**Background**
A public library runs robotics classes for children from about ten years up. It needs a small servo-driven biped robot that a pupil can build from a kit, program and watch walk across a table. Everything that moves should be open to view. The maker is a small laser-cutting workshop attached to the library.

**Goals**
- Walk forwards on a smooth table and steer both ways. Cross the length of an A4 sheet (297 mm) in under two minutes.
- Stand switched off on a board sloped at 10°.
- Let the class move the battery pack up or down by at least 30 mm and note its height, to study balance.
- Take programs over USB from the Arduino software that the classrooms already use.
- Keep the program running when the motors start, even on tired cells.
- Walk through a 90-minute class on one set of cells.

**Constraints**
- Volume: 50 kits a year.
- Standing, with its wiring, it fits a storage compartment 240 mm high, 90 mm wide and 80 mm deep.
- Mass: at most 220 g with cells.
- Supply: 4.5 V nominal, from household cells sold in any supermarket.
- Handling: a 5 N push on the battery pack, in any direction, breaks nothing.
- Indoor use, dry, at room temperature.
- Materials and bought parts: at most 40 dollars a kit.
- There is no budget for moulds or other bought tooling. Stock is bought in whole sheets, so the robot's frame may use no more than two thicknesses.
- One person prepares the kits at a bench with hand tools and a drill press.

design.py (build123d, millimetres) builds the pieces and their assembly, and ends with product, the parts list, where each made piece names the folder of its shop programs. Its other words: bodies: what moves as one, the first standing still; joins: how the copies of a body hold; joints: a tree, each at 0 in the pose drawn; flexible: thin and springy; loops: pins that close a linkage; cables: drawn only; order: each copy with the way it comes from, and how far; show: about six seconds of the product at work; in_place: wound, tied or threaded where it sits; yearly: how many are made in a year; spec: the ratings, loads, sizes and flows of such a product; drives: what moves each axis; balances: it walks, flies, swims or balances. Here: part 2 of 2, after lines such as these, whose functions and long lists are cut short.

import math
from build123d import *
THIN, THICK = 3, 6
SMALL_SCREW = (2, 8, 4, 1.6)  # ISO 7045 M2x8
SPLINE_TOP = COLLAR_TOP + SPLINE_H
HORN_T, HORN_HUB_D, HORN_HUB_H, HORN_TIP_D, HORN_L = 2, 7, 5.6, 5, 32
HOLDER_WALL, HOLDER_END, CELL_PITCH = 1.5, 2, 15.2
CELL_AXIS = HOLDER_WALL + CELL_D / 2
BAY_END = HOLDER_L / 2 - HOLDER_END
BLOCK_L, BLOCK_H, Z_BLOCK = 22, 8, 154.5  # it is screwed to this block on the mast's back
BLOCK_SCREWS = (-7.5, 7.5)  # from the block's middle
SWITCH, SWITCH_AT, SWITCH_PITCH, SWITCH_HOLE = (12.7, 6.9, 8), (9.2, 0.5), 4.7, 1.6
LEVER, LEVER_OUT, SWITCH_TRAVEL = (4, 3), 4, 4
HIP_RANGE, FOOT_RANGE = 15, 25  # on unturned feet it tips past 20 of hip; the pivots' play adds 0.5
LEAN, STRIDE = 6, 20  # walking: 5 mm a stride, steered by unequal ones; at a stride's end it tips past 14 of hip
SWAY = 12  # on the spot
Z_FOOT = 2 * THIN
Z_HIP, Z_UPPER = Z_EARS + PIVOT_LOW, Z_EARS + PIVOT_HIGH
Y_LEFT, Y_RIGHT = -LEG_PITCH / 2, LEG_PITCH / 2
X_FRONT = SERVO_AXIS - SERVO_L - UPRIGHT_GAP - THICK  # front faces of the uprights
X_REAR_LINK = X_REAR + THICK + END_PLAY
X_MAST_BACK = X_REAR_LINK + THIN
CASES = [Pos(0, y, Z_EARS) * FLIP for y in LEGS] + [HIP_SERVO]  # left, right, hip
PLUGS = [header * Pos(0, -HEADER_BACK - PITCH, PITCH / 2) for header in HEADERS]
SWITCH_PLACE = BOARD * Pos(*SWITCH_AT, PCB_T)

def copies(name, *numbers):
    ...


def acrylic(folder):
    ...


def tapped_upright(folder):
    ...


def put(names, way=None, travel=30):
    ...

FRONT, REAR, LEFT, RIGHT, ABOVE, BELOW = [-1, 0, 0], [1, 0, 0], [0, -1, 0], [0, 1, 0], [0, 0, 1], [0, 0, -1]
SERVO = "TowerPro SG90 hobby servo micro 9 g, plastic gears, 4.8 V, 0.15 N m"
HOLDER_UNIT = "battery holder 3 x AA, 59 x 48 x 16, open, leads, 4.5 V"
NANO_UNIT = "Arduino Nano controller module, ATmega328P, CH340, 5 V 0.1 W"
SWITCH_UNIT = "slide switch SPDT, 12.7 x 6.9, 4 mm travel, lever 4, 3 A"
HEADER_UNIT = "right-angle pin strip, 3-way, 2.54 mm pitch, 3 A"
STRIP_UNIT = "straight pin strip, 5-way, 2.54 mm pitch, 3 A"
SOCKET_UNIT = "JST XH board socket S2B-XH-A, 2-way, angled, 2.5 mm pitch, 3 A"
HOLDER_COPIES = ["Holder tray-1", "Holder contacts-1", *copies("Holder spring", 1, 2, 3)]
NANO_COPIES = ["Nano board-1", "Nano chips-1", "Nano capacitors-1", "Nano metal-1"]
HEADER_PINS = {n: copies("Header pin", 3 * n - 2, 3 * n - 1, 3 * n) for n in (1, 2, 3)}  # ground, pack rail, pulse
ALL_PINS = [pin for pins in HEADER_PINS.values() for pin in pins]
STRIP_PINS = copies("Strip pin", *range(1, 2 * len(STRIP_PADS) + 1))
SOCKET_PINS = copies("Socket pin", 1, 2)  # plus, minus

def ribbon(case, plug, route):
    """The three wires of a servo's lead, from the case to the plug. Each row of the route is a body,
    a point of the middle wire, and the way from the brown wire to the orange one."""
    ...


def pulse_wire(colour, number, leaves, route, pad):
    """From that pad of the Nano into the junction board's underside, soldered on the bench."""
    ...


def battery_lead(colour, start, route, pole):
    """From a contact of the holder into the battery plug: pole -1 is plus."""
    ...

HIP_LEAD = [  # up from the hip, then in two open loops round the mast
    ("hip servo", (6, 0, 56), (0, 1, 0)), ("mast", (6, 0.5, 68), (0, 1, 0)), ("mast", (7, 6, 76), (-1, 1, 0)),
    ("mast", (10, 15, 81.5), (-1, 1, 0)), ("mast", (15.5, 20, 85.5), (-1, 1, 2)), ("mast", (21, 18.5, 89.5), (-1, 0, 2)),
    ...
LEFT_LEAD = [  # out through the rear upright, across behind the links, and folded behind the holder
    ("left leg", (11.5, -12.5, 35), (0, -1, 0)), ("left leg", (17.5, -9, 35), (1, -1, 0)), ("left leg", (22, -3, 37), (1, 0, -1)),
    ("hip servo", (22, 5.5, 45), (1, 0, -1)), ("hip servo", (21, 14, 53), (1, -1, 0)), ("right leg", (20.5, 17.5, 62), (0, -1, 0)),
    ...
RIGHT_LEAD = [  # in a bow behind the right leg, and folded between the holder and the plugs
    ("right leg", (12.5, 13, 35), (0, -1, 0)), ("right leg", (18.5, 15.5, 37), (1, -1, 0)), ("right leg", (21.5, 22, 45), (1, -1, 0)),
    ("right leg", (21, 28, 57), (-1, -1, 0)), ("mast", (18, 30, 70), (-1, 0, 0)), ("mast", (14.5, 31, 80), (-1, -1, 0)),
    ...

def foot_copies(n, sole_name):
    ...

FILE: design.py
def leg_copies(n):
    pair = (2 * n - 1, 2 * n)
    pivots = (*pair, 2 * n + 3, 2 * n + 4)
    return [f"Servo case-{n}", f"Front upright-{n}", f"Rear upright-{n}", f"Brace-{n}", *copies("Ear screw", *pair), *copies("Ear nut", *pair), *copies("Pivot screw", *pivots), *copies("Lock nut", *pivots)]


def leg_steps(n, sole_name, outward):
    pair = (2 * n - 1, 2 * n)
    return [
        {"group": f"foot {n}", "steps": [
            put([f"Foot plate-{n}"]), put([f"Servo horn-{n}"], ABOVE), put(copies("Arm screw", *pair), BELOW),
            put(copies("Arm nut", *pair), ABOVE), put([sole_name], BELOW)]},
        {"group": f"leg {n}", "steps": [
            put([f"Servo case-{n}", f"Servo output-{n}"]), put([f"Front upright-{n}"], ABOVE), put([f"Rear upright-{n}"], outward),
            put([f"Ear nut-{pair[0]}"], FRONT), put([f"Ear nut-{pair[1]}"], REAR), put(copies("Ear screw", *pair), BELOW),
            put([f"@foot {n}"], BELOW), put([f"Horn screw-{n}"], BELOW)]},
    ]


def hinge(name, on, moves, at, axis, each_way):
    return {"name": name, "type": "hinge", "on": on, "moves": moves, "at": at, "axis": axis, "range": [-each_way, each_way]}


def drive(joint, n):
    return {"joint": joint, "by": [f"Servo case-{n}", f"Servo output-{n}"], "rated": 0.05, "peak": 0.15, "speed": 500, "brake": False}


def stride(side, swing=STRIDE):
    """The hip loads the left foot (1) or the right one (-1); then both ankles turn by the same angle."""
    feet = {"left ankle": -side * swing, "right ankle": -side * swing}
    return [{"move": {"hip": side * LEAN}, "seconds": 0.4}, {"move": feet, "seconds": 0.5}]


product = {
    "name": "The three-servo acrylic biped",
    "yearly": 50,
    "pieces": {
        "Left sole": acrylic("left_sole"),
        "Right sole": acrylic("right_sole"),
        "Foot plate": acrylic("foot_plate"),
        "Front upright": tapped_upright("front_upright"),
        "Rear upright": tapped_upright("rear_upright"),
        "Brace": acrylic("brace"),
        "Cross link": acrylic("cross_link"),
        "Plain link": acrylic("plain_link"),
        "Rear link": acrylic("rear_link"),
        "Mast": acrylic("mast"),
        "Servo strut": acrylic("servo_strut"),
        "Centre upright": acrylic("centre_upright"),
        "Board block": {**acrylic("board_block"), "threads": [
            {"male": False, "d": SMALL_SCREW[0], "pitch": 0.4, "from": [along, BLOCK_H, THICK / 2], "to": [along, 0, THICK / 2]} for along in BLOCK_SCREWS]},
        "Centre pin": {"bought": "ISO2338 3x6"},
        "Servo case": {"bought": SERVO, "material": "PC", "finish": "translucent #22109a plastic", "grams": 8.3},
        "Servo output": {"bought": SERVO, "material": "acetal (POM)", "finish": "white plastic", "grams": 0.3,
                         "threads": [{"male": False, "d": 2, "pitch": 0.4, "from": [0, 0, SPLINE_TOP], "to": [0, 0, SPLINE_TOP - 5]}]},
        "Servo horn": {"bought": "double horn for micro servo, 21-tooth spline", "material": "acetal (POM)", "finish": "white plastic", "grams": 0.5},
        "Horn screw": {"bought": "ISO7045 M2x6"},
        "Ear screw": {"bought": "ISO7045 M2x8"},
        "Ear nut": {"bought": "ISO4032 M2"},
        "Arm screw": {"bought": "ISO7045 M2x8"},
        "Arm nut": {"bought": "ISO4032 M2"},
        "Pivot screw": {"bought": "ISO7045 M3x16"},
        "Lock nut": {"bought": "ISO10511 M3"},
        "Board screw": {"bought": "ISO7045 M2x8"},
        "Holder tray": {"bought": HOLDER_UNIT, "material": "ABS", "finish": "black plastic", "grams": 8.5},
        "Holder contacts": {"bought": HOLDER_UNIT, "material": "steel, nickel plated", "finish": "nickel", "grams": 1},
        "Holder spring": {"bought": HOLDER_UNIT, "material": "spring steel, nickel plated", "finish": "nickel", "grams": 0.2, "flexible": True},
        "Cell": {"bought": "CELL AA", "finish": "chrome", "grams": 23},
        "Nano board": {"bought": NANO_UNIT, "material": "FR4", "finish": "#10246e plastic", "grams": 2.6},
        "Nano chips": {"bought": NANO_UNIT, "material": "epoxy", "finish": "black plastic", "grams": 0.5},
        "Nano capacitors": {"bought": NANO_UNIT, "material": "ceramic", "finish": "#b8862c plastic", "grams": 0.1},
        "Nano metal": {"bought": NANO_UNIT, "material": "brass, tin plated", "finish": "nickel", "grams": 1},
        "Junction board": {"folder": "junction_board", "material": "FR4", "finish": "black plastic"},
        "Strip pin": {"bought": STRIP_UNIT, "material": "brass, gold flash", "finish": "gold", "grams": 0.03},
        "Strip bar": {"bought": STRIP_UNIT, "material": "PBT-GF30", "finish": "black plastic", "grams": 0.1},
        "Battery socket": {"bought": SOCKET_UNIT, "material": "PA6", "finish": "white plastic", "grams": 0.2},
        "Socket pin": {"bought": SOCKET_UNIT, "material": "brass, tin plated", "finish": "nickel", "grams": 0.05},
        "Battery plug": {"bought": "JST XH plug XHP-2, 2-way, 3 A, crimped on the holder's leads", "material": "PA6", "finish": "white plastic", "grams": 0.25},
        "Header pin": {"bought": HEADER_UNIT, "material": "brass, gold flash", "finish": "gold", "grams": 0.05},
        "Header bar": {"bought": HEADER_UNIT, "material": "PBT-GF30", "finish": "black plastic", "grams": 0.06},
        "Servo plug": {"bought": "JR servo plug, 3-way, 2.54 mm pitch, 3 A, on the servo's lead", "material": "PA6", "finish": "black plastic", "grams": 0.4},
        "Switch body": {"bought": SWITCH_UNIT, "material": "zinc steel", "finish": "zinc steel", "grams": 1.5},
        "Switch lever": {"bought": SWITCH_UNIT, "material": "acetal (POM)", "finish": "black plastic", "grams": 0.3},
        "Holder pad": {"bought": "double-sided adhesive foam tape 15 x 0.5", "material": "foam", "finish": "grey foam", "grams": 0.3},
        "Cloth tape": {"bought": "adhesive cloth tape 48 x 0.3", "material": "fabric", "finish": "black fabric", "grams": 0.7},
    },
    "bodies": {
        "left foot": foot_copies(1, "Left sole-1"),
        "left leg": leg_copies(1),
        "cross link": ["Cross link-1", "Servo output-3", "Servo horn-3", "Horn screw-3", *copies("Arm screw", 5, 6), *copies("Arm nut", 5, 6)],
        "hip servo": ["Servo case-3", "Servo strut-1", "Ear screw-5", "Ear nut-5", "Centre upright-1", *copies("Centre pin", 1, 2)],
        "right leg": leg_copies(2),
        "upper link": ["Plain link-1"],
        "lower link": ["Rear link-1"],
        "mast": ["Mast-1", "Holder pad-1", *HOLDER_COPIES, *copies("Cell", 1, 2, 3), "Board block-1",
                 *copies("Board screw", 1, 2), "Junction board-1", *NANO_COPIES, *STRIP_PINS, *copies("Strip bar", 1, 2),
                 "Battery socket-1", *SOCKET_PINS, "Battery plug-1", *ALL_PINS, *copies("Header bar", 1, 2, 3),
                 *copies("Servo plug", 1, 2, 3), "Switch body-1", "Cloth tape-1"],
        "switch lever": ["Switch lever-1"],
        "right foot": foot_copies(2, "Right sole-1"),
    },
    "joins": [
        ["Left sole-1", "Foot plate-1", "glue"], ["Right sole-1", "Foot plate-2", "glue"],
        *[[f"Brace-{n}", f"{end} upright-{n}", "glue"] for n in (1, 2) for end in ("Front", "Rear")],
        *[[copy, "Centre upright-1", "glue"] for copy in ("Servo strut-1", *copies("Centre pin", 1, 2))],
        ["Board block-1", "Mast-1", "glue"],
        # pad and tape hold by their own adhesive and peel off: the tape does so to free the left cell
        *[["Holder pad-1", copy, "glue"] for copy in ("Mast-1", "Holder tray-1")],
        *[["Cloth tape-1", copy, "glue"] for copy in ("Holder tray-1", "Junction board-1")],
        *[[copy, "Junction board-1", "solder"] for copy in (*ALL_PINS, *STRIP_PINS, *SOCKET_PINS, "Switch body-1")],
        *[[pin, "Nano board-1", "solder"] for pin in STRIP_PINS],
        # a plug's spring contacts grip the pins, and it pulls off by hand
        *[[f"Servo plug-{n}", pin, "press"] for n, pins in HEADER_PINS.items() for pin in pins],
        *[["Battery plug-1", pin, "press"] for pin in SOCKET_PINS],
        *[[f"Cell-{n}", "Holder tray-1", "snap"] for n in (1, 2, 3)],
    ],
    # The ankles have their whole range together (SPLAY), and the hip has its whole range within FEET_TURNED, else HIP_TURNED.
    "joints": [
        hinge("left ankle", "left foot", "left leg", [0, Y_LEFT, Z_FOOT + HORN_HUB_H], BELOW, FOOT_RANGE),
        hinge("left pivot", "left leg", "cross link", [X_FRONT, Y_LEFT, Z_HIP], REAR, HIP_RANGE),
        hinge("hip", "cross link", "hip servo", [X_FRONT, 0, Z_HIP], FRONT, HIP_RANGE),
        hinge("right pivot", "cross link", "right leg", [X_FRONT, Y_RIGHT, Z_HIP], REAR, HIP_RANGE),
        hinge("upper link", "left leg", "upper link", [X_FRONT, Y_LEFT, Z_UPPER], REAR, HIP_RANGE),
        hinge("lower link", "left leg", "lower link", [X_REAR_LINK, Y_LEFT, Z_HIP], REAR, HIP_RANGE),
        hinge("mast", "left leg", "mast", [X_REAR_LINK, Y_LEFT, Z_UPPER], REAR, HIP_RANGE),
        hinge("right ankle", "right leg", "right foot", [0, Y_RIGHT, Z_FOOT + HORN_HUB_H], ABOVE, FOOT_RANGE),
        {"name": "switch", "type": "slide", "on": "mast", "moves": "switch lever", "at": list((SWITCH_PLACE * Pos(0, 0, SWITCH[2])).position), "axis": [0, 1, 0], "range": [-SWITCH_TRAVEL, 0]},
    ],
    "loops": [
        {"between": ["upper link", "right leg"], "at": [X_FRONT, Y_RIGHT, Z_UPPER], "axis": REAR},
        {"between": ["lower link", "right leg"], "at": [X_REAR_LINK, Y_RIGHT, Z_HIP], "axis": REAR},
        {"between": ["mast", "right leg"], "at": [X_REAR_LINK, Y_RIGHT, Z_UPPER], "axis": REAR},
        {"between": ["mast", "hip servo"], "at": [X_MAST_BACK, 0, Z_UPPER], "axis": REAR},
        {"between": ["lower link", "hip servo"], "at": [X_MAST_BACK, 0, Z_HIP], "axis": REAR},
    ],
    "drives": [drive("left ankle", 1), drive("right ankle", 2), drive("hip", 3)],
    "balances": True,
    "spec": {"grams": 175, "volts": 4.5},  # the mass is an estimate: none was weighed
    # Pack rail: 3 AA cells, 4.5 V new and 3.3 V spent; 0.5 A walking, 2.1 A at most with all servos starting. The holder's
    #   leads end in the battery plug. Plus runs through a resettable fuse (holds 1.1 A, trips at 2.2 A, under the 3 A that
    #   spent cells drive into a short) and the 3 A slide switch, which is the stop, to a 470 uF buffer.
    # Logic rail: 5 V, 20 mA, from a boost converter that works down to 0.7 V on the pack rail, so that starting servos
    #   don't reset the controller. It reaches the Nano's 5V and GND pads through the pin strips.
    # The Nano reads the pack rail at A7 through 10 k. It stops the pulses when the cells are spent, or when the rail stays
    #   0.3 V down for a second, as it does with a stalled servo.
    # Each servo (0.7 A at stall) has its driver and potentiometer inside. Its lead carries ground (brown), pack rail (red)
    #   and pulse (orange): right foot on header 1 from D10 (turquoise wire), hip on header 2 from D11 (yellow wire), left
    #   foot on header 3 from D2 (pin strip).
    "cables": [
        *ribbon(("hip servo", CASES[2], 1), PLUGS[1], HIP_LEAD),
        *ribbon(("left leg", CASES[0], 1), PLUGS[2], LEFT_LEAD),
        *ribbon(("right leg", CASES[1], 1), PLUGS[0], RIGHT_LEAD),
        pulse_wire("#c8c020", 2, [-1, 0.5, -0.5], [(16.5, 9.5, 199), (16.2, 10, 192), (16.2, 9.5, 183), (16.5, 10, 168), (18, 10, 158)], "D11"),
        pulse_wire("#10a8a0", 3, [-1, 0, -0.5], [(16.5, 5.5, 196), (16.3, 0, 192), (17.3, -6, 188), (18, -9.3, 182), (17.5, -10, 172), (18.5, -8, 162)], "D10"),
        battery_lead("#b01218", Pos(CELL_PITCH + 2, BAY_END - 1, CELL_AXIS - 3),
                     [(12, -17.5, 178), (15.3, -14, 179), (16.2, -6, 183), (17, 2, 186), (18, 10, 185), (18, 17, 180.5), (18, 23, 176),
                      (18, 29, 173.5), (19.5, 32.5, 173.2), (23, 34, 173.2), (26.5, 32.5, 173.2), (27.9, 29, 173.2)], -1),
        battery_lead("black", Pos(3 - CELL_PITCH, 1 - BAY_END, CELL_AXIS - 4),
                     [(11.5, 11, 125.3), (16.8, 11.5, 128), (17.5, 15, 140), (17.3, 18, 156), (15.5, 22, 168), (15.5, 29, 174.5),
                      (17.5, 34, 175.8), (22, 36, 175.8), (26.2, 34, 175.8), (27.9, 29.5, 175.8)], 1),
    ],
    "order": [
        *leg_steps(1, "Left sole-1", LEFT),
        *leg_steps(2, "Right sole-1", RIGHT),
        {"group": "cross", "steps": [
            put(["Cross link-1"]), put(["Servo horn-3"], REAR), put(copies("Arm screw", 5, 6), REAR), put(copies("Arm nut", 5, 6), FRONT)]},
        {"group": "mast", "steps": [put(["Mast-1"]), put(["Board block-1"], REAR)]},
        {"group": "centre", "steps": [put(["Centre upright-1"]), put(copies("Centre pin", 1, 2), FRONT)]},
        {"group": "controller", "steps": [
            put(["Junction board-1"]), *[put([*pins, f"Header bar-{n}"], REAR) for n, pins in HEADER_PINS.items()],
            put(["Switch body-1", "Switch lever-1"], REAR), put(["Battery socket-1", *SOCKET_PINS], REAR),
            put([*STRIP_PINS, *copies("Strip bar", 1, 2)], FRONT), put(NANO_COPIES, FRONT)]},
        put(["Servo case-3", "Servo output-3"]), put(["Servo strut-1"], BELOW), put(["Ear nut-5"], BELOW), put(["Ear screw-5"], FRONT),
        put(["@cross"], FRONT), put(["Horn screw-3"], FRONT),
        # each piece is screwed to the tapped uprights before the next comes; the nuts follow while the legs' sides are open
        put(["@leg 1"], LEFT, 40), put(["Pivot screw-1"], FRONT), put(["@leg 2"], RIGHT, 40), put(["Pivot screw-3"], FRONT),
        put(["Plain link-1"], FRONT), put(copies("Pivot screw", 2, 4), FRONT),
        put(["Rear link-1"], REAR), put(copies("Pivot screw", 5, 7), REAR), put(["@mast"], REAR), put(copies("Pivot screw", 6, 8), REAR),
        put(copies("Lock nut", 1, 2, 3, 4), REAR, 8), put(copies("Lock nut", 5, 6, 7, 8), FRONT, 8),
        put(["Brace-1"], LEFT), put(["Brace-2"], RIGHT), put(["@centre"], REAR),
        put(["Holder pad-1"], FRONT), put(HOLDER_COPIES, FRONT), put(["@controller"], REAR), put(copies("Board screw", 1, 2), REAR),
        put(copies("Servo plug", 1, 2, 3), BELOW, 10), put(["Battery plug-1"], RIGHT, 10), put(copies("Cell", 1, 2, 3), FRONT),
        {"put": ["Cloth tape-1"], "in_place": "wound"},
    ],
    "show": [
        *stride(1), *stride(-1), *stride(1), *stride(-1, swing=0),
        {"move": {"hip": -SWAY}, "seconds": 0.4},
        {"move": {"hip": SWAY}, "seconds": 1.2},
        {"move": {"hip": 0}, "seconds": 0.8},
    ],
}
